We need our own 2.5-inch U.3 NVMe solid-state drive, 15 mm high, for server customers who hot-swap failed drives and can't lose data they've been told is written. Plan on 7.68 TB over four PCIe 4.0 lanes and 300,000 drives a year. I'd like the mechanical parts under about $6 a set, electronics aside. Keep the whole drive under 200 g, because some chassis carry two dozen.

It has to drop into existing trays, so SFF-8201 rules: 69.85 ±0.25 mm wide, 100.45 mm long at most, 14.5 to 15.0 mm high with everything on it. M3 holes go 14.00 and 90.60 mm from the plug end, 61.72 mm apart underneath, and 3.00 mm up on both sides. The plug is SFF-8639 with U.3 pin-out, its tongue centred 4.8 mm off the drive's centreline and 3.5 mm above the mounting face. Mating pushes on it with up to 59 N. Our test benches also need a four-pin service header at 2.0 mm pitch beside it.

The slot gives 12 V and 25 W at most; expect about 20 W during steady writing. If power vanishes then, the drive needs 20 ms to finish. Bay air arrives at 35 °C and 3 m/s from the end opposite the plug, and the controller must stay below 100 °C. It runs day and night for five years. Any exposed metal must be earthed to the tray. People will press on the top with a thumb, say 70 N, and that mustn't reach the electronics inside.

---

**What the envelope leaves**

The tray and the socket fix the outside, the eight M3 holes and the plug's place. What remains is a space under 15 mm high that must hold the memory, a power reserve and a way out for 20 W. Four cases govern: steady writing in 35 °C air, a power cut during writing, 59 N on the plug, and a thumb on the top.

I measure height from the mounting face. The top sheet lies at 14.65 mm and a 0.1 mm label brings the drive to 14.75 mm. Length is 99.8 mm.

**The board sits above the plug's middle**

The plug straddles the board's edge, so the simplest layout centres a 1.2 mm board on the tongue, at 2.9 to 4.1 mm. Chips 1.2 mm high under it would then end at 1.7 mm, only 0.1 mm above the base's floor at 1.6 mm. That leaves no room for a thermal pad. I raise the board's underside to 3.9 mm, which gives a 1.1 mm gap, and the contact tails are cranked to reach both faces.

Eight 1 TB flash packages give the capacity with some spare. Four lie on each face, at 15.5 mm pitch. All eight on top would need a second row 18 mm long, which is the space the power reserve takes. The controller faces the base. Five DRAM chips and the controller's core supply module are on top.

**Two ways out for the heat**

The controller (7 W) and the lower flash (4 W) give their heat to the base. Through 1.1 mm of 3.5 W/mK filler over 21 x 21 mm, the controller's pad costs 7 x 0.0011 / (3.5 x 0.000441) = 5 K.

For the upper chips, one option is to fill the space up to the cover with gap filler. Over the memory that is 58.5 x 31 x 7.55 mm, or 14 cm³ a drive, and it blocks the air. Instead a finned heat sink stands 0.6 mm above the memory, where the filler takes only 1.1 cm³. Its 18 fins are 4 mm high at 3.52 mm pitch and end 1.05 mm below the roof. Filler there would spare the chips about 6 K, but it would carry a thumb's push through the heat sink to the memory. A hood in its plate rises over the core module, which is 3.87 mm tall and would otherwise hit the plate.

Each end of the cover has 29 vents of 2.5 mm, or 142 mm². If the bay's 3 m/s reaches them, 0.43 l/s passes. For each kelvin above the bay's air, I estimate that this air takes 0.31 W from the fins, and the air outside takes 0.17 W from the base and 0.07 W from the cover. So 20 W warms the metal by 20 / 0.55 = 36 K, to 71 °C. The fins' share, 0.31 x 36 = 11 W, warms the air inside by 11 / (1.15 x 1005 x 0.00043) = 22 K.

The pads are dispensed as paste and cure after the case is closed. They take up the scatter in the gaps, where precut pads would keep pressing on the board.

**Twenty milliseconds without a host**

Capacitors held at the 12 V supply and used down to 10 V would need over 20,000 µF for this job. A step-up converter, one of the small board parts left out of this model, charges them to 30 V instead. Three 560 µF, 35 V electrolytic cans at the bottom of their 20% tolerance give 0.5 x 0.001344 x (30² - 10²) = 0.54 J. At an assumed 88% conversion and 20 W that is 24 ms. Two cans would give 16 ms.

The cans are 8 mm in diameter and 20 mm long, so they must lie flat. They lie in the inlet air, 2 mm apart so that air passes between them. With the board there at an estimated 75 °C, their 8,000 h at 105 °C becomes 8,000 x 2^3 = 64,000 h, or 7 years. Beside the controller, at around 86 °C, it would be under four years.

**One stack, four screws**

Separate screws for board, heat sink and cover would mean more threads and more handling. Four M2 x 12 screws do all three jobs. Each passes through a lowered seat in the cover, a post of the heat sink and the board, then into about seven turns of thread in the base. At the front, metal eyelets in the plug's ears lie between post and board, so metal, not plastic, carries most of the clamping force. The cover's seats lie at 12.7 mm, which puts the 1.6 mm heads at 14.3 mm; on the flat top they would reach 16.25 mm.

Two 2.4 mm pins on the base locate board and heat sink, one in a hole and one in a slot. If the clamps slip, the front pin takes the whole 59 N. The plug's middle lies 28.3 mm to one side of it, so each pin also takes 59 x 28.3 / 69.8 = 24 N across the drive. Together that is 64 N on the front pin. Acting 0.6 mm above the seat, it bends the pin at 64 x 0.6 / 1.36 = 28 MPa, well below the yield of die-cast aluminium.

**Castings and sheet at 300,000 a year**

The base and heat sink are pressure die cast in aluminium A380. Milling either from solid would take most of the $6. Zinc casts as easily, but the two pieces hold over 20 cm³, and zinc would add at least 80 g to a drive of about 160 g.

Casting asks for draft, rounded corners and one parting plane. A drafted side can't also be the tray's reference, so four small lands stand proud of the base and are faced to size in place of the whole sides. The base is painted black first. Lands, laps and threads are cut afterwards, so they come out bright without masks. The heat sink needs no machining and stays bare.

The cover is 0.8 mm stainless steel 430, made in one progressive die. Nothing inside holds up its roof, which spans 68.8 mm from skirt to skirt. Taken as a simply supported plate, it bends 0.0150 x 70 x 68.8² / 9,380 = 0.53 mm under the thumb. The skirts may first sink 0.2 mm onto the base's rim, which makes 0.73 mm. The fins lie 1.05 mm below the roof. The cans lie 0.75 mm below it, but may come 0.5 mm over their 8 mm diameter, and the skirts' 0.2 mm takes most of what is left. The board needs a 5 mm slot under each can, which sinks it 0.8 mm and isn't in the model yet. A 0.6 mm roof would bend 1.3 mm and come down on the fins, and so would 0.8 mm aluminium, which bends 1.5 mm. Under a thumb 14 mm wide the steel sees about 166 MPa, below the 205 MPa at which it yields, so the roof springs back.

**Earthing without extra parts**

The cover's skirts are bent 1 degree past square, so that twelve dimples press on the base's bright laps. The screws join the same pieces, and the bare lands meet the tray. The heat sink's bare posts join the board's earth to the cover.

**Bought parts and assembly**

The plug with its contacts and service header, the chips, cans, screws and gap filler are bought. The FR4 board has parts on both faces.

1. Solder the chips, plug and cans, and run adhesive between the cans.
2. Dispense two pads on the base and lower the board over the pins.
3. Dispense three pads and lower the heat sink over the same pins.
4. Press on the cover and drive the screws before the paste sets.
5. Apply the label.

**Check against the brief**

- **Outline:** met in width and length, at 69.85 x 99.8 x 14.75 mm, label and screw heads included. The height may vary by 0.25 mm each way, and the board's usual 10% takes 0.12 mm of that. The tolerances of seat, posts and cover must still be added up.
- **Holes, plug position and service header:** met in position. The shortened bottom threads are to be tested with the tray's screws.
- **Hot swap:** to be tested. The earth and precharge contacts lead by 0.5 mm, but the inrush limiter isn't in the model and must be designed.
- **Capacity, link and 25 W limit:** to be tested, once the flash tracks are laid. Eight 1 TB packages cover 7.68 TB, and the main chips take 7 + 8 + 2 + 1.2 = 18 W.
- **Mass:** met, about 160 g.
- **Mating force:** met by calculation. The pin sees 28 MPa, and the 72 soldered tails about 0.8 N each.
- **Hold-up:** 24 ms with new cans at 20 W, but missed with worn ones, which are usually 20% down and leave 19 ms. The charge must rise from 30 V to 32 V, which gives 22 ms then; to be tested over life. A cut during a 25 W peak leaves only 19 ms, so firmware holds writing to 20 W, which costs some peak speed.
- **Controller below 100 °C:** to be tested, and the flash with it. At writing load I estimate about 86 °C for the controller and 75 °C for the flash. A lasting 25 W would overheat the flash, so firmware slows the drive.
- **Five years:** to be tested, because can life rests on the temperature estimate.
- **Thumb:** met by calculation at the fins, as the roof sinks at most 0.73 mm of the 1.05 mm there. Missed over the largest cans until the board is slotted. Elsewhere the push goes through skirts and posts into the base.
- **Earthing:** to be tested, as contact resistance at the dimples.
- **Cost:** not costed, so open until quotes for 300,000 sets a year can be held against the $6. Die casting, the unmachined heat sink, the one-piece cover and the shared screws serve it.

Two more weak spots remain. The bottom and side M3 holes cross at each station, so the bottom threads are whole only for their first 1.2 mm. The tracks from controller to flash and DRAM still have to be laid, once the chips' ball-outs are known. The model lacks these tracks.

design.py (build123d, millimetres) builds the pieces and their assembly, and ends with product, the parts list, where each made piece names the folder of its shop programs.

FILE: design.py
"""2.5-inch U.3 NVMe solid-state drive, 15 mm high."""
from math import radians, tan

from build123d import *


# Pieces lie with x across the drive, y from the plug's tips to the rear, z up from the mounting lands.
WIDTH, LENGTH = 69.85, 99.8
HEIGHT = 14.75  # SFF-8201 allows 14.5 to 15
MOUNT_X, STATIONS, SIDE_HOLE_Z = 30.86, (14, 90.6), 3  # SFF-8201 bottom holes, and side holes
M3, M3_DRILL, M3_MOUTH = 3, 2.5, 3.6
BOTTOM_DEPTH, SIDE_DEPTH, TAP_ROOM, DRILL_POINT = 3.8, 4.4, 0.8, 140
M2, M2_DRILL, M2_MOUTH, M2_CLEAR = 2, 1.6, 2.3, 2.4
FRONT_SCREWS = [(-29.4, 3), (30.8, 3)]
REAR_SCREWS = [(-26.5, 94.7), (26.5, 94.7)]
SCREWS = FRONT_SCREWS + REAR_SCREWS
HEAD_D, HEAD_H, HEAD_R, RECESS = 4, 1.6, 0.85, (2.1, 0.5)  # ISO 7045 M2 pan head
SCREW_LENGTH = 12
# Two pins of the base locate board and heat sink, the front one in a hole and the rear one in a slot
PINS, PIN_D, PIN_TOP, PIN_R, PIN_BOSS, PIN_HOLE, PIN_SLOT = [(23.5, 14), (26.5, 83.8)], 2.4, 7.3, 0.6, 4.4, 2.5, 3

# Base
HALF, FRONT, FACE, RIM = 34.6, 0.4, 0.4, 6  # half width between the lands, front edge, outer face, parting line
FRONT_R, REAR_R, CUTOUT_R, EDGE_R = 0.8, 2, 0.5, 0.25
FLOOR, WALL, SIDE_WALL, CORNER_WALL, FLOOR_R, POCKET_R = 1.6, 1.8, 2.2, 1.1, 0.8, 1.2
OUTER_DRAFT, INNER_DRAFT, STOCK = 2, 4, 0.25
LAND_W, LAND_CHAMFER = 5.3, 0.6
BOSS_W = 6
LAP_X, LAP_Y, LAP_TOP, LAP_STOCK = 33.4, (8, 97.5), 9.3, 0.4  # the side walls rise inside the cover's skirts
REAR_LAP, REAR_LAP_TOP = 1.05, 7.2  # the rear wall rises outside its flange
SEAT, FRONT_SEAT, REAR_SEAT = 3.9, 5, (23.8, 91.8)  # board seats: height, front ones' end, rear ones' corner
PLUG_CUTOUT = [(-26.6, FRONT), (-26.6, 6.4), (-25.5, 7.5), (-21.5, 7.5), (-21.5, 6.4), (11.7, 6.4), (11.7, 7.5),
               (16, 7.5), (17.4, 6.1), (28.3, 6.1), (28.3, FRONT)]
WINDOW = [(21.8, 95.1), (14.7, 95.1), (12.5, 92.9), (9.7, 92.9), (9.7, 97.3), (13.1, 97.3)]
WINDOW_R, NOTCH_Z = 0.9, 4.4

# Board and what it carries
BOARD_T, BOARD_GAP, EAR_GAP, BOARD_R = 1.2, 0.5, 0.45, 0.8
BOARD_TOP = SEAT + BOARD_T
BOARD_EARS, BOARD_FRONT = 0.6, 7.6  # the ears' tips, and the edge that the plug straddles
BOARD_REAR = 96.4  # the edge behind the base's window
CHIP_H = 1.2
CONTROLLER, CONTROLLER_AT = (21, 21), (-3.6, 28.5)
FLASH, FLASH_PITCH, FLASH_Y = (12, 18), 15.5, 62.5
FLASH_AT = [((i - 1.5) * FLASH_PITCH, FLASH_Y) for i in range(4)]
DRAM, DRAM_PITCH, DRAM_Y = (7.5, 11), 12, 46
DRAM_AT = [((i - 2) * DRAM_PITCH, DRAM_Y) for i in range(5)]
MODULE, MODULE_H, MODULE_AT = (6.25, 6.25), 3.87, (13.5, 29)  # the controller's core supply, a BGA-49 with its coil on top
CAN_D, CAN_L, CAN_X, CAN_Y, CAN_PITCH = 8, 20, 9, 76, 10  # air passes between the cans
CAN_XS = [CAN_X + i * CAN_PITCH for i in (-1, 0, 1)]
BEAD_W, BEAD_H, BEAD_L = 6, 2.5, 10  # adhesive between the cans
LEAD_D, LEAD_PITCH, LEAD_REACH, LEAD_HOLE, LEAD_CLIP = 0.6, 3.5, 2.2, 0.85, 1
LEAD_HOLES = [(x + s * LEAD_PITCH / 2, CAN_Y - LEAD_REACH) for x in CAN_XS for s in (-1, 1)]
LABEL, LABEL_T, LABEL_R = (60, 78), 0.1, 2

PLUG_X, PLUG_Z, PLUG_H = -4.8, 3.5, 4.8
PLUG_LOW, PLUG_TOP = PLUG_Z - PLUG_H / 2, PLUG_Z + PLUG_H / 2
TONGUE_W, TONGUE_T, TONGUE_ROOT, PLUG_BACK = 33.43, 1.23, 4.7, 6.15
KEY_X, KEY_W, KEY_H, TONGUE_LEAD = PLUG_X + 5.08, 4.9, 1.1, 0.25
POST_IN, POST_OUT, POST_BACK, POST_LEAD, POST_CHAMFER = 18.6, 21.35, 7.3, (0.5, 0.9), 0.8
# SFF-8639 blind-mate channels for the socket's guide arms: across both floors and high, then the same at the mouth
CHANNEL, CHANNEL_MOUTH, CHANNEL_LEAD = (40.43, 2.4), (41.13, 3.5), 1.2
GUIDE_POCKET, GUIDE_DEPTH = (3.4, 1.2), 1.8
HEADER_CORE, CORE_DEPTH = (1.3, 1.5), 2.5
HEADER_ROOT, HEADER_BACK, HEADER_END, LEDGE, LEDGE_H = 3.65, 5.65, (25.3, 27.6), 0.7, 0.8
EAR_ENDS, EAR_R = (-32.2, 32.9), 1
EYELET_D = 3.6  # metal eyelets in the ears take the screws' clamping force
WIDE, FINE, CONTACT_T, PROUD = 1.27, 0.8, 0.2, 0.05
LONG, SHORT = 0.35, 0.85  # how far behind the tongue's tip the first and the last contacts to mate begin
TAIL_W, LOWER_RISE, UPPER_RISE, TAIL_END = 0.4, 5.3, 4.8, 9.8  # the tails rise inside the housing
PINCH, FLARE = 0.15, (0.7, 0.45)  # the sprung tails are drawn free, this far into the board, and flare to take its edge
POWER_PINS = {f"P{n}": PLUG_X + (2.5 - n) * WIDE for n in range(1, 16)}
SIGNAL_PINS = {f"S{n}": PLUG_X + (13.5 - n) * WIDE for n in range(1, 8)}
KEY_PINS = {f"E{n}": KEY_X + (3.5 - n) * FINE for n in range(1, 7)}
UPPER_ROW = [f"E{n}" for n in range(7, 17)] + [f"S{n}" for n in range(8, 29)] + [f"E{n}" for n in range(17, 26)]
UPPER_PINS = {pin: PLUG_X + (19.5 - i) * FINE for i, pin in enumerate(UPPER_ROW)}
SERVICE_PINS, SERVICE_PIN = {f"A{i + 1}": 18.2 + 2 * i for i in range(4)}, 0.5
FIRST_TO_MATE = "P3 P4 P5 P6 P7 P10 P12 P13 S1 S4 S7 S8 S11 S14 S16 S19 S22 S25 S28 E9 E12 E15 E19 E22".split()

# Cover
T, BEND_R = 0.8, 0.5
TOP = HEIGHT - LABEL_T
COVER_X, COVER_FRONT, COVER_REAR, END_X = 34.4, FRONT, 98.6, 33.4
FOOT, FRONT_FOOT = RIM + 0.2, PLUG_Z + 3.1  # the flanges end clear of the rim and of the host's socket
DIMPLE_D, DIMPLE_Z, DIMPLE_YS, SKIRT_FREE = 1, 8.35, range(12, 93, 16), 1  # the skirts are bent 1 degree too far, and press these on the base
CORNER, RAMP = 12.7, 60  # lowered screw seats: their height and the ramp's angle
SLIT = 0.8  # round the seats
CORNER_GAP, CORNER_REACH = 0.15, 2.5  # seat to end flange, and past its screw
FRONT_ROOT, REAR_ROOT, RAMP_LEAD = 25, 22, 0.8  # where the seats leave the top, and the run to their ramps
LIP, LIP_STARTS, LIP_NOTCH, LIP_NOTCH_Z = 1.9, (-28.2, 29.4), 1.1, 8.1
LIP_Z = PLUG_TOP + 0.3  # the lips clear the plug's ears
VENT_D, VENT_PITCH, VENT_ROWS = 2.5, 3.52, ((15, 8.6), (14, 11.5))

# Heat sink: a finned plate whose four posts clamp the board and carry the cover
SINK_X, SINK_Y, SINK_LOW, SINK_T, SINK_R, SINK_DRAFT = 31.9, (5.5, 72.5), 7.6, 1.2, 1, 3
FINS, FIN_ROOT, FIN_R, FIN_Y, FIN_TOP = 18, 1.5, 0.6, (8.5, 71.5), 12.8  # a thumb on the roof doesn't reach the fins
PILLAR_W, PILLAR_HOLE, PILLAR_TOP = 5, 2.5, CORNER - T
FRONT_PILLAR, REAR_PILLAR = (COVER_FRONT + LIP + 0.15, 7), 90.3  # the front posts' ends, and where the rear ones begin
SOCKET_D, SOCKET_LOW = 2.6, BOARD_TOP + 0.3  # for the base's pins
HOOD, HOOD_AT = (3 * VENT_PITCH, 10.5), (4 * VENT_PITCH, MODULE_AT[1])  # the plate rises over the core supply module, from fin to fin
HOOD_LOW = BOARD_TOP + MODULE_H + 0.7

# Thermal pads are dispensed as a paste and cure in place, so they take up each gap without bending the board
PAD_R = 1
FLASH_PAD = (3 * FLASH_PITCH + FLASH[0], FLASH[1])
MEMORY_FROM, MEMORY_TO = DRAM_Y - DRAM[1] / 2, FLASH_Y + FLASH[1] / 2
MEMORY_PAD, MEMORY_AT, MEMORY_GAP = (FLASH_PAD[0], MEMORY_TO - MEMORY_FROM), (0, (MEMORY_FROM + MEMORY_TO) / 2), 0.6
BOARD_PAD_GAP = 1.2  # behind the controller, over its small capacitors

FOLD = BEND_R + T
RAMP_RUN = (TOP - CORNER) / tan(radians(RAMP))
# Each end of the cover: its outer face, the way into the drive, its seats' root and their inner edge
COVER_ENDS = [(COVER_FRONT, 1, FRONT_ROOT, FRONT_SCREWS[0][1] + CORNER_REACH),
              (COVER_REAR, -1, REAR_ROOT, REAR_SCREWS[0][1] - CORNER_REACH)]
SIDE_FOLD = [seat_end + way * SLIT for _, way, _, seat_end in COVER_ENDS]
VENTS = [((i - (n - 1) / 2) * VENT_PITCH, z) for n, z in VENT_ROWS for i in range(n)]
DIMPLE_H = COVER_X - T - LAP_X
MOUNTS = [(s * MOUNT_X, y) for y in STATIONS for s in (-1, 1)]
ON_FLOOR = (Align.CENTER, Align.CENTER, Align.MIN)


def outline(points, mode=Mode.ADD):
    """A polygon through points as they are given, in either sense."""
    twice_area = sum(a[0] * b[1] - a[1] * b[0] for a, b in zip(points, points[1:] + points[:1]))
    return Polygon(*(points if twice_area > 0 else points[::-1]), align=None, mode=mode)


def span(u0, u1, v0, v1):
    return [(u0, v0), (u1, v0), (u1, v1), (u0, v1)]


def section_at(y):
    """The plane across the drive at y; it extrudes toward the plug."""
    return Plane.XZ.offset(-y)


def drafted(plan, z, angle):
    """A level sketch drawn up or down to the height z; a positive angle narrows it on the way up."""
    blocks = []
    for face in plan.faces():
        start = face.center().Z
        with BuildPart() as block:
            extrude(face, amount=z - start, dir=(0, 0, 1))
            draft(block.faces() - block.faces().filter_by(Axis.Z), Plane.XY.offset(start), angle)
        blocks += block.solids()
    return Part(blocks)


def pin_holes(z, d):
    """The hole and the slot that take the base's pins."""
    with BuildSketch(Plane.XY.offset(z)) as holes:
        with Locations(PINS[0]):
            Circle(d / 2)
        with Locations(PINS[1]):
            SlotOverall(d + PIN_SLOT - PIN_HOLE, d, rotation=90)
    return holes.sketch


def base_pocket():
    """The hollow of the base: down to the board's seats, and between them down to the floor."""
    inner, rear = HALF - SIDE_WALL, LENGTH - WALL
    with BuildSketch(Plane.XY.offset(RIM)) as upper:
        outline(span(-inner, inner, -3, rear))
        outline(span(WALL - HALF, HALF - CORNER_WALL, -3, FRONT_PILLAR[1] + BOARD_GAP))
        with Locations([(s * HALF, y) for y in STATIONS for s in (-1, 1)]):
            SlotCenterToCenter(2 * (HALF - MOUNT_X), BOSS_W, mode=Mode.SUBTRACT)
        fillet(upper.vertices().filter_by(lambda v: abs(v.X) > inner - 0.1 and 10 < v.Y), POCKET_R)
    with BuildSketch(Plane.XY.offset(RIM)) as lower:
        x, y = REAR_SEAT[0], STATIONS[1] - BOSS_W / 2
        side = [(inner, FRONT_SEAT), (inner, y), (MOUNT_X - BOSS_W / 2, y), (MOUNT_X - BOSS_W / 2, REAR_SEAT[1]), REAR_SEAT, (x, rear)]
        outline(side + [(-u, v) for u, v in reversed(side)])
        with Locations([(s * HALF, STATIONS[0]) for s in (-1, 1)]):
            SlotCenterToCenter(2 * (HALF - MOUNT_X), BOSS_W, mode=Mode.SUBTRACT)
        fillet(lower.vertices().filter_by(lambda v: abs(v.X) > inner - 0.1 or v.Y > 20), POCKET_R)
    with BuildPart() as pocket:
        add(drafted(lower.sketch, FLOOR, -INNER_DRAFT))
        fillet(pocket.faces().sort_by(Axis.Z)[0].edges(), FLOOR_R)
        add(drafted(upper.sketch, SEAT, -INNER_DRAFT))
        with BuildSketch(Plane.XY.offset(SEAT)):  # bosses under the pins
            with Locations(PINS):
                Circle(PIN_BOSS / 2)
        extrude(amount=FLOOR - SEAT, taper=-INNER_DRAFT, mode=Mode.SUBTRACT)
    return pocket.part


def base_skin():
    """The outside of the base, with machining stock on the lands."""
    with BuildSketch(Plane.XY.offset(RIM)) as plan:
        outline([(-HALF, FRONT), *PLUG_CUTOUT, (HALF, FRONT), (HALF, LENGTH), (-HALF, LENGTH)])
        fillet(plan.vertices().group_by(Axis.Y)[-1], REAR_R)
        fillet(plan.vertices().group_by(Axis.Y)[0], FRONT_R)
        fillet(plan.vertices().filter_by(lambda v: 5 < v.Y < 10), CUTOUT_R)
    with BuildSketch(Plane.XY.offset(-STOCK)) as land:
        w, out = LAND_W / 2, WIDTH / 2 + STOCK - MOUNT_X
        Circle(w)
        outline([(0, -w), (out - LAND_CHAMFER, -w), (out, LAND_CHAMFER - w), (out, w - LAND_CHAMFER), (out - LAND_CHAMFER, w), (0, w)])
    with BuildPart() as skin:
        add(drafted(plan.sketch, FACE, -OUTER_DRAFT))
        fillet(skin.faces().sort_by(Axis.Z)[0].edges(), EDGE_R)
        land = drafted(land.sketch, RIM, -OUTER_DRAFT)
        with Locations([Location(at, 0 if at[0] > 0 else 180) for at in MOUNTS]):
            add(land)
    return skin.part


def base_casting():
    skin, pocket = base_skin(), base_pocket()
    with BuildSketch(Plane.XY.offset(FACE)) as window:  # it runs on through the rear wall as a notch
        left, right = WINDOW[-1][0], WINDOW[0][0]
        outline(WINDOW + [(left, LENGTH), (right, LENGTH)])
        outline(span(left - 2, right + 2, LENGTH, LENGTH + 2))
        fillet(window.vertices().filter_by(lambda v: v.Y < LENGTH - 1 or left - 1 < v.X < right + 1), WINDOW_R)
    with BuildSketch(Plane.XY.offset(RIM)) as side_laps:
        for s in (-1, 1):
            outline(span(s * (HALF - SIDE_WALL), s * (LAP_X + LAP_STOCK), *LAP_Y))
    with BuildSketch(Plane.XY.offset(RIM)) as rear_lap:
        outline(span(REAR_R - HALF, HALF - REAR_R, LENGTH - REAR_LAP, LENGTH))
    with BuildSketch(Plane.XY.offset(SEAT)) as pins:
        with Locations(PINS):
            Circle(PIN_D / 2)
    with BuildPart() as casting:
        add(skin)
        add([pocket, drafted(window.sketch, NOTCH_Z, INNER_DRAFT)], mode=Mode.SUBTRACT)
        for plan, top in ((side_laps, LAP_TOP), (rear_lap, REAR_LAP_TOP), (pins, PIN_TOP)):
            add(drafted(plan.sketch, top, OUTER_DRAFT))
        fillet(casting.edges().filter_by(GeomType.CIRCLE).group_by(Axis.Z)[-1], PIN_R)
    return casting.part


def mounting_hole(depth):
    """A chamfered M3 hole, tapped to depth and drilled deeper."""
    drilled, point = depth + TAP_ROOM, M3_DRILL / 2 / tan(radians(DRILL_POINT / 2))
    with BuildPart() as hole:
        with BuildSketch(Plane.XZ):
            outline([(0, 0), (M3_MOUTH / 2, 0), (M3 / 2, (M3_MOUTH - M3) / 2), (M3 / 2, depth), (M3_DRILL / 2, depth),
                     (M3_DRILL / 2, drilled), (0, drilled + point)])
        revolve(axis=Axis.Z)
    return hole.part


def make_base():
    with BuildPart() as base:
        add(base_casting())
        Box(WIDTH, 3 * LENGTH, HEIGHT, align=ON_FLOOR, mode=Mode.INTERSECT)  # faced lands
        with Locations([(s * (LAP_X + SIDE_WALL / 2), LENGTH / 2, RIM) for s in (-1, 1)]):  # faced laps
            Box(SIDE_WALL, LENGTH, HEIGHT, align=ON_FLOOR, mode=Mode.SUBTRACT)
        bottom_hole, side_hole = mounting_hole(BOTTOM_DEPTH), mounting_hole(SIDE_DEPTH)
        with Locations(MOUNTS):
            add(bottom_hole, mode=Mode.SUBTRACT)
        with Locations([Pos(s * WIDTH / 2, y, SIDE_HOLE_Z) * Rot(0, -90 * s, 0) for y in STATIONS for s in (-1, 1)]):
            add(side_hole, mode=Mode.SUBTRACT)
        with Locations([Pos(x, y, FACE) * Rot(180, 0, 0) for x, y in SCREWS]):
            CounterSinkHole(M2 / 2, M2_MOUTH / 2, RIM, 90)
    return base.part


def folded(plane, points, width):
    """A strip of the cover's sheet, bent along a middle line."""
    with BuildPart() as strip:
        with BuildSketch(plane):
            with BuildLine():
                FilletPolyline(points, radius=BEND_R + T / 2)
            trace(line_width=T)
        extrude(amount=width)
    return strip.part


def cover_top():
    """The outline of the cover's flat top, with a relief at each end of the end folds."""
    ends = [[(root - SLIT, face + way * FOLD), (root - SLIT, face + way * (FOLD + T)), (root, face + way * (FOLD + T)),
             (root, edge + way * SLIT), (COVER_X - FOLD, edge + way * SLIT)] for face, way, root, edge in COVER_ENDS]
    half = ends[0] + ends[1][::-1]
    return half + [(-x, y) for x, y in reversed(half)]


def end_flange(root, lips=(0, 0)):
    """An end flange's outline as (x, z); its upper edge follows the ramps, and a notch frees each lip."""
    halves = []
    for s, lip in zip((-1, 1), map(abs, lips)):
        ramp, edge = root + RAMP_LEAD + RAMP_RUN / 2, CORNER - 0.3  # the edge stays clear of the screw heads
        head = [(root - SLIT, TOP - FOLD), (ramp, TOP - FOLD), (ramp + TOP - FOLD - edge, edge), (END_X, edge)]
        foot = [(END_X, LIP_Z + FOLD), (lip, LIP_Z + FOLD), (lip, LIP_NOTCH_Z), (lip - LIP_NOTCH, LIP_NOTCH_Z), (lip - LIP_NOTCH, FRONT_FOOT)]
        halves.append([(s * x, z) for x, z in head + (foot if lip else [(END_X, FOOT)])])
    return halves[0] + halves[1][::-1]


def side_flange():
    """A side flange's outline as (y, z)."""
    front, rear = SIDE_FOLD
    return [(front, TOP - FOLD), (front, CORNER), (COVER_FRONT, CORNER), (COVER_FRONT, FOOT),
            (COVER_REAR, FOOT), (COVER_REAR, CORNER), (rear, CORNER), (rear, TOP - FOLD)]


def make_cover():
    mid, under, low = TOP - T / 2, TOP - FOLD - T / 2, CORNER - T / 2
    bends = []
    for s in (-1, 1):
        x = s * (COVER_X - T / 2)
        bends.append(folded(section_at(SIDE_FOLD[1]), [(x, under), (x, mid), (x - s * 2 * FOLD, mid)], SIDE_FOLD[1] - SIDE_FOLD[0]))
    for face, way, root, edge in COVER_ENDS:
        y, ramp = face + way * T / 2, root + RAMP_LEAD
        bends.append(folded(Plane.YZ.offset(SLIT - root), [(y, under), (y, mid), (y + way * 2 * FOLD, mid)], 2 * (root - SLIT)))
        near, far = sorted((face + way * (T + CORNER_GAP), edge))
        for s in (-1, 1):  # screw seats
            bends.append(folded(section_at(far), [(s * root, mid), (s * ramp, mid), (s * (ramp + RAMP_RUN), low), (s * END_X, low)], far - near))
    for start in LIP_STARTS:  # lips over the plug's ears
        lip = [(COVER_FRONT + T / 2, LIP_NOTCH_Z), (COVER_FRONT + T / 2, LIP_Z + T / 2), (COVER_FRONT + LIP, LIP_Z + T / 2)]
        bends.append(folded(Plane.YZ.offset(start if start > 0 else -END_X), lip, END_X - abs(start)))
    with BuildPart() as cover:
        with BuildSketch(Plane.XY.offset(TOP)):
            outline(cover_top())
        extrude(amount=-T)
        with BuildSketch(Plane.YZ.offset(-COVER_X), Plane.YZ.offset(COVER_X - T)):
            outline(side_flange())
        extrude(amount=T)
        for face, way, root, _ in COVER_ENDS:
            with BuildSketch(section_at(face)):
                outline(end_flange(root, LIP_STARTS) if way > 0 else end_flange(root))
                with Locations(VENTS):
                    Circle(VENT_D / 2, mode=Mode.SUBTRACT)
            extrude(amount=-way * T)
        add(bends)
        for x, mode in ((COVER_X - T, Mode.ADD), (COVER_X, Mode.SUBTRACT)):  # dimples
            with Locations([Pos(s * x, y, DIMPLE_Z) * Rot(0, -90 * s, 0) for y in DIMPLE_YS for s in (-1, 1)]):
                Cone(DIMPLE_D / 2 + DIMPLE_H, DIMPLE_D / 2, DIMPLE_H, align=ON_FLOOR, mode=mode)
        with Locations([(x, y, LIP_Z) for x, y in SCREWS]):
            Cylinder(M2_CLEAR / 2, CORNER - LIP_Z, align=ON_FLOOR, mode=Mode.SUBTRACT)
    return cover.part


def pillar_plans():
    """The heat sink's front and rear posts; the front ones are open toward the cover's lips."""
    with BuildSketch(Plane.XY.offset(SINK_LOW)) as front:
        for x, y in FRONT_SCREWS:
            outline(span(x - PILLAR_W / 2, x + PILLAR_W / 2, *FRONT_PILLAR))
            with Locations((x, y / 2)):
                SlotCenterToCenter(y, PILLAR_HOLE, rotation=90, mode=Mode.SUBTRACT)
    with BuildSketch(Plane.XY.offset(SINK_LOW)) as rear:
        with Locations(REAR_SCREWS):
            Circle(PILLAR_W / 2)
            Circle(PILLAR_HOLE / 2, mode=Mode.SUBTRACT)
    return front.sketch, rear.sketch

def make_heat_sink():
    parting, (front, rear) = Plane.XY.offset(SINK_LOW), pillar_plans()
    with BuildSketch(parting) as pillars:
        for x, y in REAR_SCREWS:
            outline(span(x - PILLAR_W / 2, x + PILLAR_W / 2, REAR_PILLAR, y))
            with Locations((x, y)):
                Circle(PILLAR_W / 2)
                Circle(PILLAR_HOLE / 2, mode=Mode.SUBTRACT)
    with BuildSketch(parting) as plate:
        outline(span(-SINK_X, SINK_X, *SINK_Y))
        for x, _ in REAR_SCREWS:
            outline(span(x - PILLAR_W / 2, x + PILLAR_W / 2, SINK_Y[1], REAR_PILLAR + 2))
        fillet(plate.vertices().filter_by(lambda v: abs(v.Y - SINK_Y[1]) < 0.1), SINK_R)
    with BuildSketch(Plane.XY.offset(SINK_LOW + SINK_T)) as fins:
        for i in range(FINS):  # the outer ones run on into the front posts, and their neighbours into the rear ones
            x, rank = (i - (FINS - 1) / 2) * VENT_PITCH, min(i, FINS - 1 - i)
            start, end = FRONT_PILLAR[1] - 0.7 if rank == 0 else FIN_Y[0], REAR_PILLAR + 1 if rank == 1 else FIN_Y[1]
            outline(span(x - FIN_ROOT / 2, x + FIN_ROOT / 2, start, end))
    with BuildSketch(parting) as sockets:
        with Locations(PINS):
            RectangleRounded(PILLAR_W, PILLAR_W + PIN_SLOT - PIN_HOLE, 2)
    with BuildSketch(parting) as hood:
        with Locations(HOOD_AT):
            Rectangle(*HOOD)
    with BuildSketch(parting) as hollow:
        with Locations(HOOD_AT):
            RectangleRounded(HOOD[0] - FIN_ROOT, HOOD[1] - 2 * SINK_T, SINK_R)
    hanging = [(front, PLUG_TOP), (rear, BOARD_TOP), (sockets.sketch, SOCKET_LOW)]
    for size, at, low in ((MEMORY_PAD, MEMORY_AT, BOARD_TOP + CHIP_H + MEMORY_GAP), (CONTROLLER, CONTROLLER_AT, BOARD_TOP + BOARD_PAD_GAP)):
        with BuildSketch(parting) as platform:
            with Locations(at):
                RectangleRounded(*size, PAD_R)
        hanging.append((platform.sketch, low))
    with BuildPart() as sink:
        add([drafted(plate.sketch, SINK_LOW + SINK_T, SINK_DRAFT), drafted(fins.sketch, FIN_TOP, SINK_DRAFT)])
        add(drafted(hood.sketch, HOOD_LOW + SINK_T, SINK_DRAFT))
        add(drafted(hollow.sketch, HOOD_LOW, INNER_DRAFT), mode=Mode.SUBTRACT)
        _, (deck,), ceiling, roof, _ = sink.faces().filter_by(Plane.XY).group_by(Axis.Z)
        roots = [edge for root in deck.inner_wires() for edge in root.edges()]
        fillet([*roots, *ceiling.edges(), *roof.edges().filter_by(Axis.Y)], FIN_R)
        add([drafted(plan, PILLAR_TOP, SINK_DRAFT) for plan in (front, pillars.sketch)])
        for plan, low in hanging:
            add(drafted(plan, low, -SINK_DRAFT))
        add(drafted(pin_holes(SOCKET_LOW, SOCKET_D), SINK_LOW, INNER_DRAFT), mode=Mode.SUBTRACT)
    return sink.part


def board_outline():
    """The board's corners: ears under the screws, a bay for the plug, and notches round the mounting bosses."""
    edge, ear = HALF - SIDE_WALL - BOARD_GAP, HALF - CORNER_WALL - EAR_GAP
    notch, reach = MOUNT_X - BOSS_W / 2 - BOARD_GAP, BOSS_W / 2 + BOARD_GAP
    rear, inner = LENGTH - WALL - BOARD_GAP, REAR_SEAT[0] - 1
    near, far = STATIONS
    side = [(edge, near - reach), (notch, near - reach), (notch, near + reach), (edge, near + reach),
            (edge, far - reach), (notch, far - reach), (notch, far + reach - 1.5), (notch + 2, far + reach - 0.3),
            (notch + 2, rear), (inner, rear), (inner - 1.5, BOARD_REAR)]
    left, right = PLUG_X - POST_OUT - 0.2, HEADER_END[1] + 0.1
    front = [(-edge, BOARD_EARS), (left, BOARD_EARS), (left, BOARD_FRONT), (right, BOARD_FRONT), (right, BOARD_EARS),
             (ear, BOARD_EARS), (ear, FRONT_SEAT), (edge, FRONT_SEAT + 1.5)]
    return front + side + [(-x, y) for x, y in reversed(side)]


def make_board():
    holes = pin_holes(0, PIN_HOLE)
    with BuildPart() as board:
        with BuildSketch() as plan:
            outline(board_outline())
            fillet(plan.vertices(), BOARD_R)
            with Locations(SCREWS):
                Circle(M2_CLEAR / 2, mode=Mode.SUBTRACT)
            with Locations(LEAD_HOLES):
                Circle(LEAD_HOLE / 2, mode=Mode.SUBTRACT)
            add(holes, mode=Mode.SUBTRACT)
        extrude(amount=BOARD_T)
    return board.part


def contact(tip, widths, z, side, thickness=CONTACT_T):
    """A blade, given as (y, width) along its length, and its cranked tail, which springs onto the board's top (side 1) or underside."""
    edge = [(tip, widths[0][1] - 0.24), (tip + 0.15, widths[0][1])] + widths
    rise, crank = widths[-1][0], widths[-1][0] + CONTACT_T
    land = BOARD_TOP - PINCH if side > 0 else SEAT + PINCH - CONTACT_T
    toe = [(TAIL_END - FLARE[0], land), (TAIL_END, land + side * FLARE[1])]
    with BuildPart() as blade:
        with BuildSketch(Plane.XY.offset(z)):
            outline([(w / 2, y) for y, w in edge] + [(-w / 2, y) for y, w in reversed(edge)])
        extrude(amount=thickness)
        with BuildSketch(Plane.YZ.offset(-TAIL_W / 2)):
            outline([(rise, z), (crank, z), (crank, land), *toe, *[(y, v + CONTACT_T) for y, v in reversed(toe)], (rise, land + CONTACT_T)])
        extrude(amount=TAIL_W)
    return blade.part


def make_plug_contacts():
    """The plug's metal: the 68 contacts of SFF-8639 and four service pins, whose tails straddle the board's edge, and two eyelets."""
    lower, upper = PLUG_Z - TONGUE_T / 2 - PROUD, PLUG_Z + TONGUE_T / 2 + PROUD - CONTACT_T
    wide = [(LOWER_RISE, 0.95)]
    waisted = [(2.1, 0.42), (2.4, 0.9), (3.6, 0.9), (4, TAIL_W), (LOWER_RISE, TAIL_W)]
    fine = [(1.8, TAIL_W), (2.1, 0.52), (3.6, 0.52), (4, TAIL_W), (LOWER_RISE, TAIL_W)]
    rows = [(POWER_PINS, wide, lower, -1), (SIGNAL_PINS, waisted, lower, -1), (KEY_PINS, fine, lower - KEY_H, -1),
            (UPPER_PINS, [(UPPER_RISE, TAIL_W)], upper, 1),
            (SERVICE_PINS, [(LOWER_RISE, SERVICE_PIN)], PLUG_Z - SERVICE_PIN / 2, -1, SERVICE_PIN)]
    placed = []
    for pins, *shape in rows:
        long, short = contact(LONG, *shape), contact(SHORT, *shape)
        placed += [Pos(x, 0) * (long if pin in [*FIRST_TO_MATE, *SERVICE_PINS] else short) for pin, x in pins.items()]
    with BuildPart() as contacts:
        add(placed)
        with BuildSketch(Plane.XY.offset(BOARD_TOP)):
            with Locations(FRONT_SCREWS):
                Circle(EYELET_D / 2)
                Circle(M2_CLEAR / 2, mode=Mode.SUBTRACT)
        extrude(amount=PLUG_TOP - BOARD_TOP)
    return contacts.part


def make_plug(contacts):
    with BuildPart() as plug:
        with BuildSketch(Plane.XY.offset(PLUG_LOW)):
            post = [(0, TONGUE_ROOT), (POST_IN - 0.3, TONGUE_ROOT), (POST_IN, TONGUE_ROOT - 0.3), (POST_IN, POST_LEAD[1]),
                    (POST_IN + POST_LEAD[0], 0), (POST_OUT, 0), (POST_OUT, POST_BACK - POST_CHAMFER), (POST_OUT - POST_CHAMFER, POST_BACK),
                    (TONGUE_W / 2 + 0.1, POST_BACK), (TONGUE_W / 2 + 0.1, PLUG_BACK), (0, PLUG_BACK)]
            for s in (-1, 1):
                outline([(PLUG_X + s * x, y) for x, y in post])
            outline(span(PLUG_X + POST_OUT, HEADER_END[1], HEADER_ROOT, HEADER_BACK))
            outline(span(*HEADER_END, FRONT, HEADER_ROOT))
        extrude(amount=PLUG_H)
        for width, x, low in ((TONGUE_W, PLUG_X, -TONGUE_T / 2), (KEY_W, KEY_X, -TONGUE_T / 2 - KEY_H)):  # tongue and key
            z0, z1 = PLUG_Z + low, PLUG_Z + TONGUE_T / 2
            with BuildSketch(Plane.YZ.offset(x)):
                outline([(0, z0 + TONGUE_LEAD), (TONGUE_LEAD, z0), (TONGUE_ROOT, z0), (TONGUE_ROOT, z1), (TONGUE_LEAD, z1), (0, z1 - TONGUE_LEAD)])
            extrude(amount=width / 2, both=True)
        with BuildSketch(Plane.XY.offset(BOARD_TOP)) as ears:
            outline(span(EAR_ENDS[0], PLUG_X - POST_OUT, BOARD_EARS, HEADER_BACK))
            outline(span(HEADER_END[1], EAR_ENDS[1], BOARD_EARS, HEADER_BACK))
            fillet(ears.vertices().filter_by(lambda v: abs(v.X) > MOUNT_X), EAR_R)
            with Locations(FRONT_SCREWS):
                Circle(M2_CLEAR / 2, mode=Mode.SUBTRACT)
        extrude(amount=PLUG_TOP - BOARD_TOP)
        with BuildSketch(Plane.XY.offset(PLUG_TOP)):  # the header's keying ledge
            x = HEADER_END[0]
            outline([(x, FRONT), (x, HEADER_ROOT), (x - LEDGE, HEADER_ROOT), (x - LEDGE, FRONT + LEDGE)])
        extrude(amount=-LEDGE_H)
        inner = (TONGUE_W / 2 + POST_IN) / 2
        for s in (-1, 1):  # guide channels, open toward the tongue
            for y, (across, high) in ((0, CHANNEL_MOUTH), (CHANNEL_LEAD, CHANNEL), (TONGUE_ROOT + GUIDE_DEPTH, CHANNEL)):
                with BuildSketch(section_at(y)):
                    outline(span(PLUG_X + s * inner, PLUG_X + s * across / 2, PLUG_Z - high / 2, PLUG_Z + high / 2))
            loft(ruled=True, mode=Mode.SUBTRACT)
        with BuildSketch(section_at(0)):  # cored tip of the header's end
            with Locations([(sum(HEADER_END) / 2, PLUG_Z + s * 1.1) for s in (-1, 1)]):
                Rectangle(*HEADER_CORE)
        extrude(amount=-CORE_DEPTH, mode=Mode.SUBTRACT)
        with BuildSketch(section_at(TONGUE_ROOT)):  # pockets for the socket's guides
            with Locations([(PLUG_X + s * inner, PLUG_Z) for s in (-1, 1)]):
                SlotOverall(*GUIDE_POCKET, rotation=90)
        extrude(amount=-GUIDE_DEPTH, mode=Mode.SUBTRACT)
        add(contacts, mode=Mode.SUBTRACT)
    return plug.part


def make_chip(size, height=CHIP_H):
    with BuildPart() as chip:
        Box(*size, height, align=ON_FLOOR)
    return chip.part


def make_capacitor():
    """A can that lies on the board; its leads are bent down and clipped below it."""
    with BuildPart() as can:
        with BuildSketch(section_at(0)):
            with Locations((0, CAN_D / 2)):
                Circle(CAN_D / 2)
        extrude(amount=-CAN_L)
        fillet(can.edges().filter_by(GeomType.CIRCLE), 0.5)
        for x in (-LEAD_PITCH / 2, LEAD_PITCH / 2):
            with BuildLine() as lead:
                FilletPolyline((x, 0, CAN_D / 2), (x, -LEAD_REACH, CAN_D / 2), (x, -LEAD_REACH, -BOARD_T - LEAD_CLIP), radius=1)
            with BuildSketch(section_at(0)):
                with Locations((x, CAN_D / 2)):
                    Circle(LEAD_D / 2)
            sweep(path=lead.line)
    return can.part


def make_bead():
    """Adhesive that fills the gusset between two cans and the board."""
    with BuildPart() as bead:
        with BuildSketch(section_at(0)):
            Rectangle(BEAD_W, BEAD_H, align=(Align.CENTER, Align.MIN))
            with Locations([(s * CAN_PITCH / 2, CAN_D / 2) for s in (-1, 1)]):
                Circle(CAN_D / 2, mode=Mode.SUBTRACT)
        extrude(amount=BEAD_L / 2, both=True)
    return bead.part


def make_sheet(size, radius, thickness):
    with BuildPart() as sheet:
        with BuildSketch():
            RectangleRounded(*size, radius)
        extrude(amount=thickness)
    return sheet.part


def make_pad(size, at, low, high):
    return Pos(*at, low) * make_sheet(size, PAD_R, high - low)


def make_label():
    return make_sheet(LABEL, LABEL_R, LABEL_T)


def make_screw():
    with BuildPart() as screw:
        Cylinder(HEAD_D / 2, HEAD_H, align=ON_FLOOR)
        fillet(screw.edges().sort_by(Axis.Z)[-1], HEAD_R)
        with BuildSketch(Plane.XY.offset(HEAD_H)):
            Rectangle(*RECESS)
            Rectangle(*RECESS, rotation=90)
        extrude(amount=-1, mode=Mode.SUBTRACT)
        with BuildSketch():
            Circle(M2 / 2)
        extrude(amount=-SCREW_LENGTH)
        chamfer(screw.edges().sort_by(Axis.Z)[0], 0.25)
    return screw.part


if __name__ == "__main__":
    POSE = Pos(0, 0, LENGTH) * Rot(-90, 0, 0)
    contacts, flash, can, screw = make_plug_contacts(), make_chip(FLASH), make_capacitor(), make_screw()
    dram, bead = make_chip(DRAM), make_bead()
    lower, upper = SEAT - CHIP_H, BOARD_TOP + CHIP_H  # the chips' faces
    assembly = Compound(children=[
        POSE * make_base(),  # Base-1
        POSE * make_pad(CONTROLLER, CONTROLLER_AT, FLOOR, lower),  # Controller thermal pad-1
        POSE * make_pad(FLASH_PAD, (0, FLASH_Y), FLOOR, lower),  # Flash thermal pad-1
        POSE * Pos(0, 0, SEAT) * make_board(),  # Board-1
        POSE * make_plug(contacts),  # Plug-1
        POSE * contacts,  # Plug contacts-1
        POSE * Pos(*CONTROLLER_AT, lower) * make_chip(CONTROLLER),  # Controller-1
        *[POSE * Pos(x, y, z) * flash for z in (lower, BOARD_TOP) for x, y in FLASH_AT],  # Flash
        *[POSE * Pos(x, y, BOARD_TOP) * dram for x, y in DRAM_AT],  # DRAM
        POSE * Pos(*MODULE_AT, BOARD_TOP) * make_chip(MODULE, MODULE_H),  # Core supply module-1
        *[POSE * Pos(x, CAN_Y, BOARD_TOP) * can for x in CAN_XS],  # Capacitor
        *[POSE * Pos(CAN_X + s * CAN_PITCH / 2, CAN_Y + CAN_L / 2, BOARD_TOP) * bead for s in (-1, 1)],  # Adhesive bead
        POSE * make_pad(MEMORY_PAD, MEMORY_AT, upper, upper + MEMORY_GAP),  # Memory thermal pad-1
        POSE * make_pad(CONTROLLER, CONTROLLER_AT, BOARD_TOP, BOARD_TOP + BOARD_PAD_GAP),  # Board thermal pad-1
        POSE * make_pad(MODULE, MODULE_AT, BOARD_TOP + MODULE_H, HOOD_LOW),  # Module thermal pad-1
        POSE * make_heat_sink(),  # Heat sink-1
        POSE * make_cover(),  # Cover-1
        *[POSE * Pos(x, y, CORNER) * screw for x, y in SCREWS],  # Screw
        POSE * Pos(0, sum(SIDE_FOLD) / 2, TOP) * make_label(),  # Label-1
    ])

    def copies(name, count, first=1):
        return [f"{name}-{n}" for n in range(first, first + count)]

    ABOVE, BELOW, AHEAD = [0, 1, 0], [0, -1, 0], [0, 0, 1]  # the cover's side, the lands' side, the plug's end
    LOWER_PADS = ["Controller thermal pad-1", "Flash thermal pad-1"]
    UPPER_PADS = ["Memory thermal pad-1", "Board thermal pad-1", "Module thermal pad-1"]
    UPPER_CHIPS = [*copies("Flash", 4, 5), *copies("DRAM", 5), "Core supply module-1"]
    U3_PLUG = "SFF-8639 U.3 plug, 68 contacts, with 4-pin service header"
    product = {
        "name": "2.5-inch U.3 NVMe SSD, 7.68 TB",
        "yearly": 300000,
        "pieces": {
            "Base": {"folder": "base", "material": "aluminium A380", "finish": "black paint",
                     "threads": [{"male": False, "d": M2, "pitch": 0.4, "from": [x, y, FACE], "to": [x, y, SEAT]} for x, y in SCREWS]},
            "Cover": {"folder": "cover", "material": "stainless steel 430", "finish": "stainless steel"},
            "Board": {"folder": "board", "material": "FR4", "finish": "#12303c plastic"},
            "Heat sink": {"folder": "heat_sink", "material": "aluminium A380", "finish": "aluminium"},
            **{f"{place} thermal pad": {"bought": f"thermal gap filler 3.5 W/mK, dispensed two-part silicone, {place.lower()} shot",
                                        "material": "silicone", "finish": "#e8b4b0 rubber"}
               for place in ("Controller", "Flash", "Memory", "Board", "Module")},
            "Label": {"folder": "label", "material": "PET", "finish": "white plastic"},
            "Plug": {"bought": U3_PLUG, "material": "LCP V0", "finish": "#30363b plastic", "grams": 1.6},
            "Plug contacts": {"bought": U3_PLUG, "material": "phosphor bronze", "finish": "gold", "grams": 0.6, "flexible": True},
            "Controller": {"bought": "NVMe controller chip, PCIe 4.0 x4, BGA-625 21 x 21, 7 W", "finish": "black plastic", "grams": 2},
            "Flash": {"bought": "NAND flash chip 1 TB, BGA-132 12 x 18, 1 W", "finish": "black plastic", "grams": 0.6},
            "DRAM": {"bought": "DDR4 memory chip 16 Gb, BGA-78 7.5 x 11, 0.4 W", "finish": "black plastic", "grams": 0.2},
            "Core supply module": {"bought": "step-down module chip 0.9 V 12 A, BGA-49, 1.2 W", "finish": "black plastic", "grams": 0.5},
            "Capacitor": {"bought": "electrolytic capacitor 560 uF 35 V, 8000 h at 105 C, 8 x 20", "finish": "#1c2a4a plastic", "grams": 1.7},
            "Adhesive bead": {"bought": "RTV silicone adhesive, neutral cure", "material": "silicone", "finish": "white rubber"},
            "Screw": {"bought": f"ISO7045 M2x{SCREW_LENGTH} with locking patch", "finish": "stainless steel"},
        },
        "joins": [[part, "Board-1", "solder"] for part in ["Plug contacts-1", "Controller-1", *copies("Flash", 4), *UPPER_CHIPS, *copies("Capacitor", 3)]]
        + [[f"Adhesive bead-{n}", part, "glue"] for n in (1, 2) for part in ["Board-1", *copies("Capacitor", 2, n)]]
        + [[pad, "Base-1", "glue"] for pad in LOWER_PADS] + [[pad, "Heat sink-1", "glue"] for pad in UPPER_PADS]
        + [["Label-1", "Cover-1", "glue"]],
        "order": [
            {"group": "board", "steps": [
                {"put": ["Board-1"]},
                {"put": ["Controller-1", *copies("Flash", 4)], "from": BELOW, "travel": 10},
                {"put": UPPER_CHIPS, "from": ABOVE, "travel": 10},
                {"put": ["Plug-1", "Plug contacts-1"], "from": AHEAD, "travel": 15},
                {"put": copies("Capacitor", 3), "from": ABOVE, "travel": 15},
                {"put": copies("Adhesive bead", 2), "in_place": "poured"}]},
            {"put": ["Base-1"]},
            {"put": LOWER_PADS, "in_place": "poured"},
            {"put": ["@board"], "from": ABOVE, "travel": 20},
            {"put": UPPER_PADS, "in_place": "poured"},
            {"put": ["Heat sink-1"], "from": ABOVE, "travel": 15},
            {"put": ["Cover-1"], "from": ABOVE, "travel": 20},
            {"put": copies("Screw", 4), "from": ABOVE, "travel": 20},
            {"put": ["Label-1"], "from": ABOVE, "travel": 10},
        ],
        "part_of": "server",
        "stands": False,
        "mounted": ["Base-1"],
        "spec": {
            "size": [WIDTH, HEIGHT, LENGTH],
            "mates": [["Base-1", "drive 2.5"]],
            # The host's tray is pulled by hand; the tool is for the four M3 screws that hold the drive in it
            "swap": {"pull": [0, 0, -1], "grip": "Base-1", "tools": True},
            # The bay's air takes over half of the heat through the vents and fins, and the rest as it passes over base and cover
            "air": {"in": [0, 0, -1], "watts": 19, "rise": 20, "m_s": 3},
            "volts": 12, "watts": 25,
            "loads": [{"on": "Plug-1", "newtons": 59, "way": [0, 0, -1], "at": [PLUG_X, PLUG_Z, LENGTH]},  # mating
                      {"on": "Cover-1", "newtons": 70, "way": BELOW, "at": [0, TOP, LENGTH / 4]}],  # a thumb
        },
    }
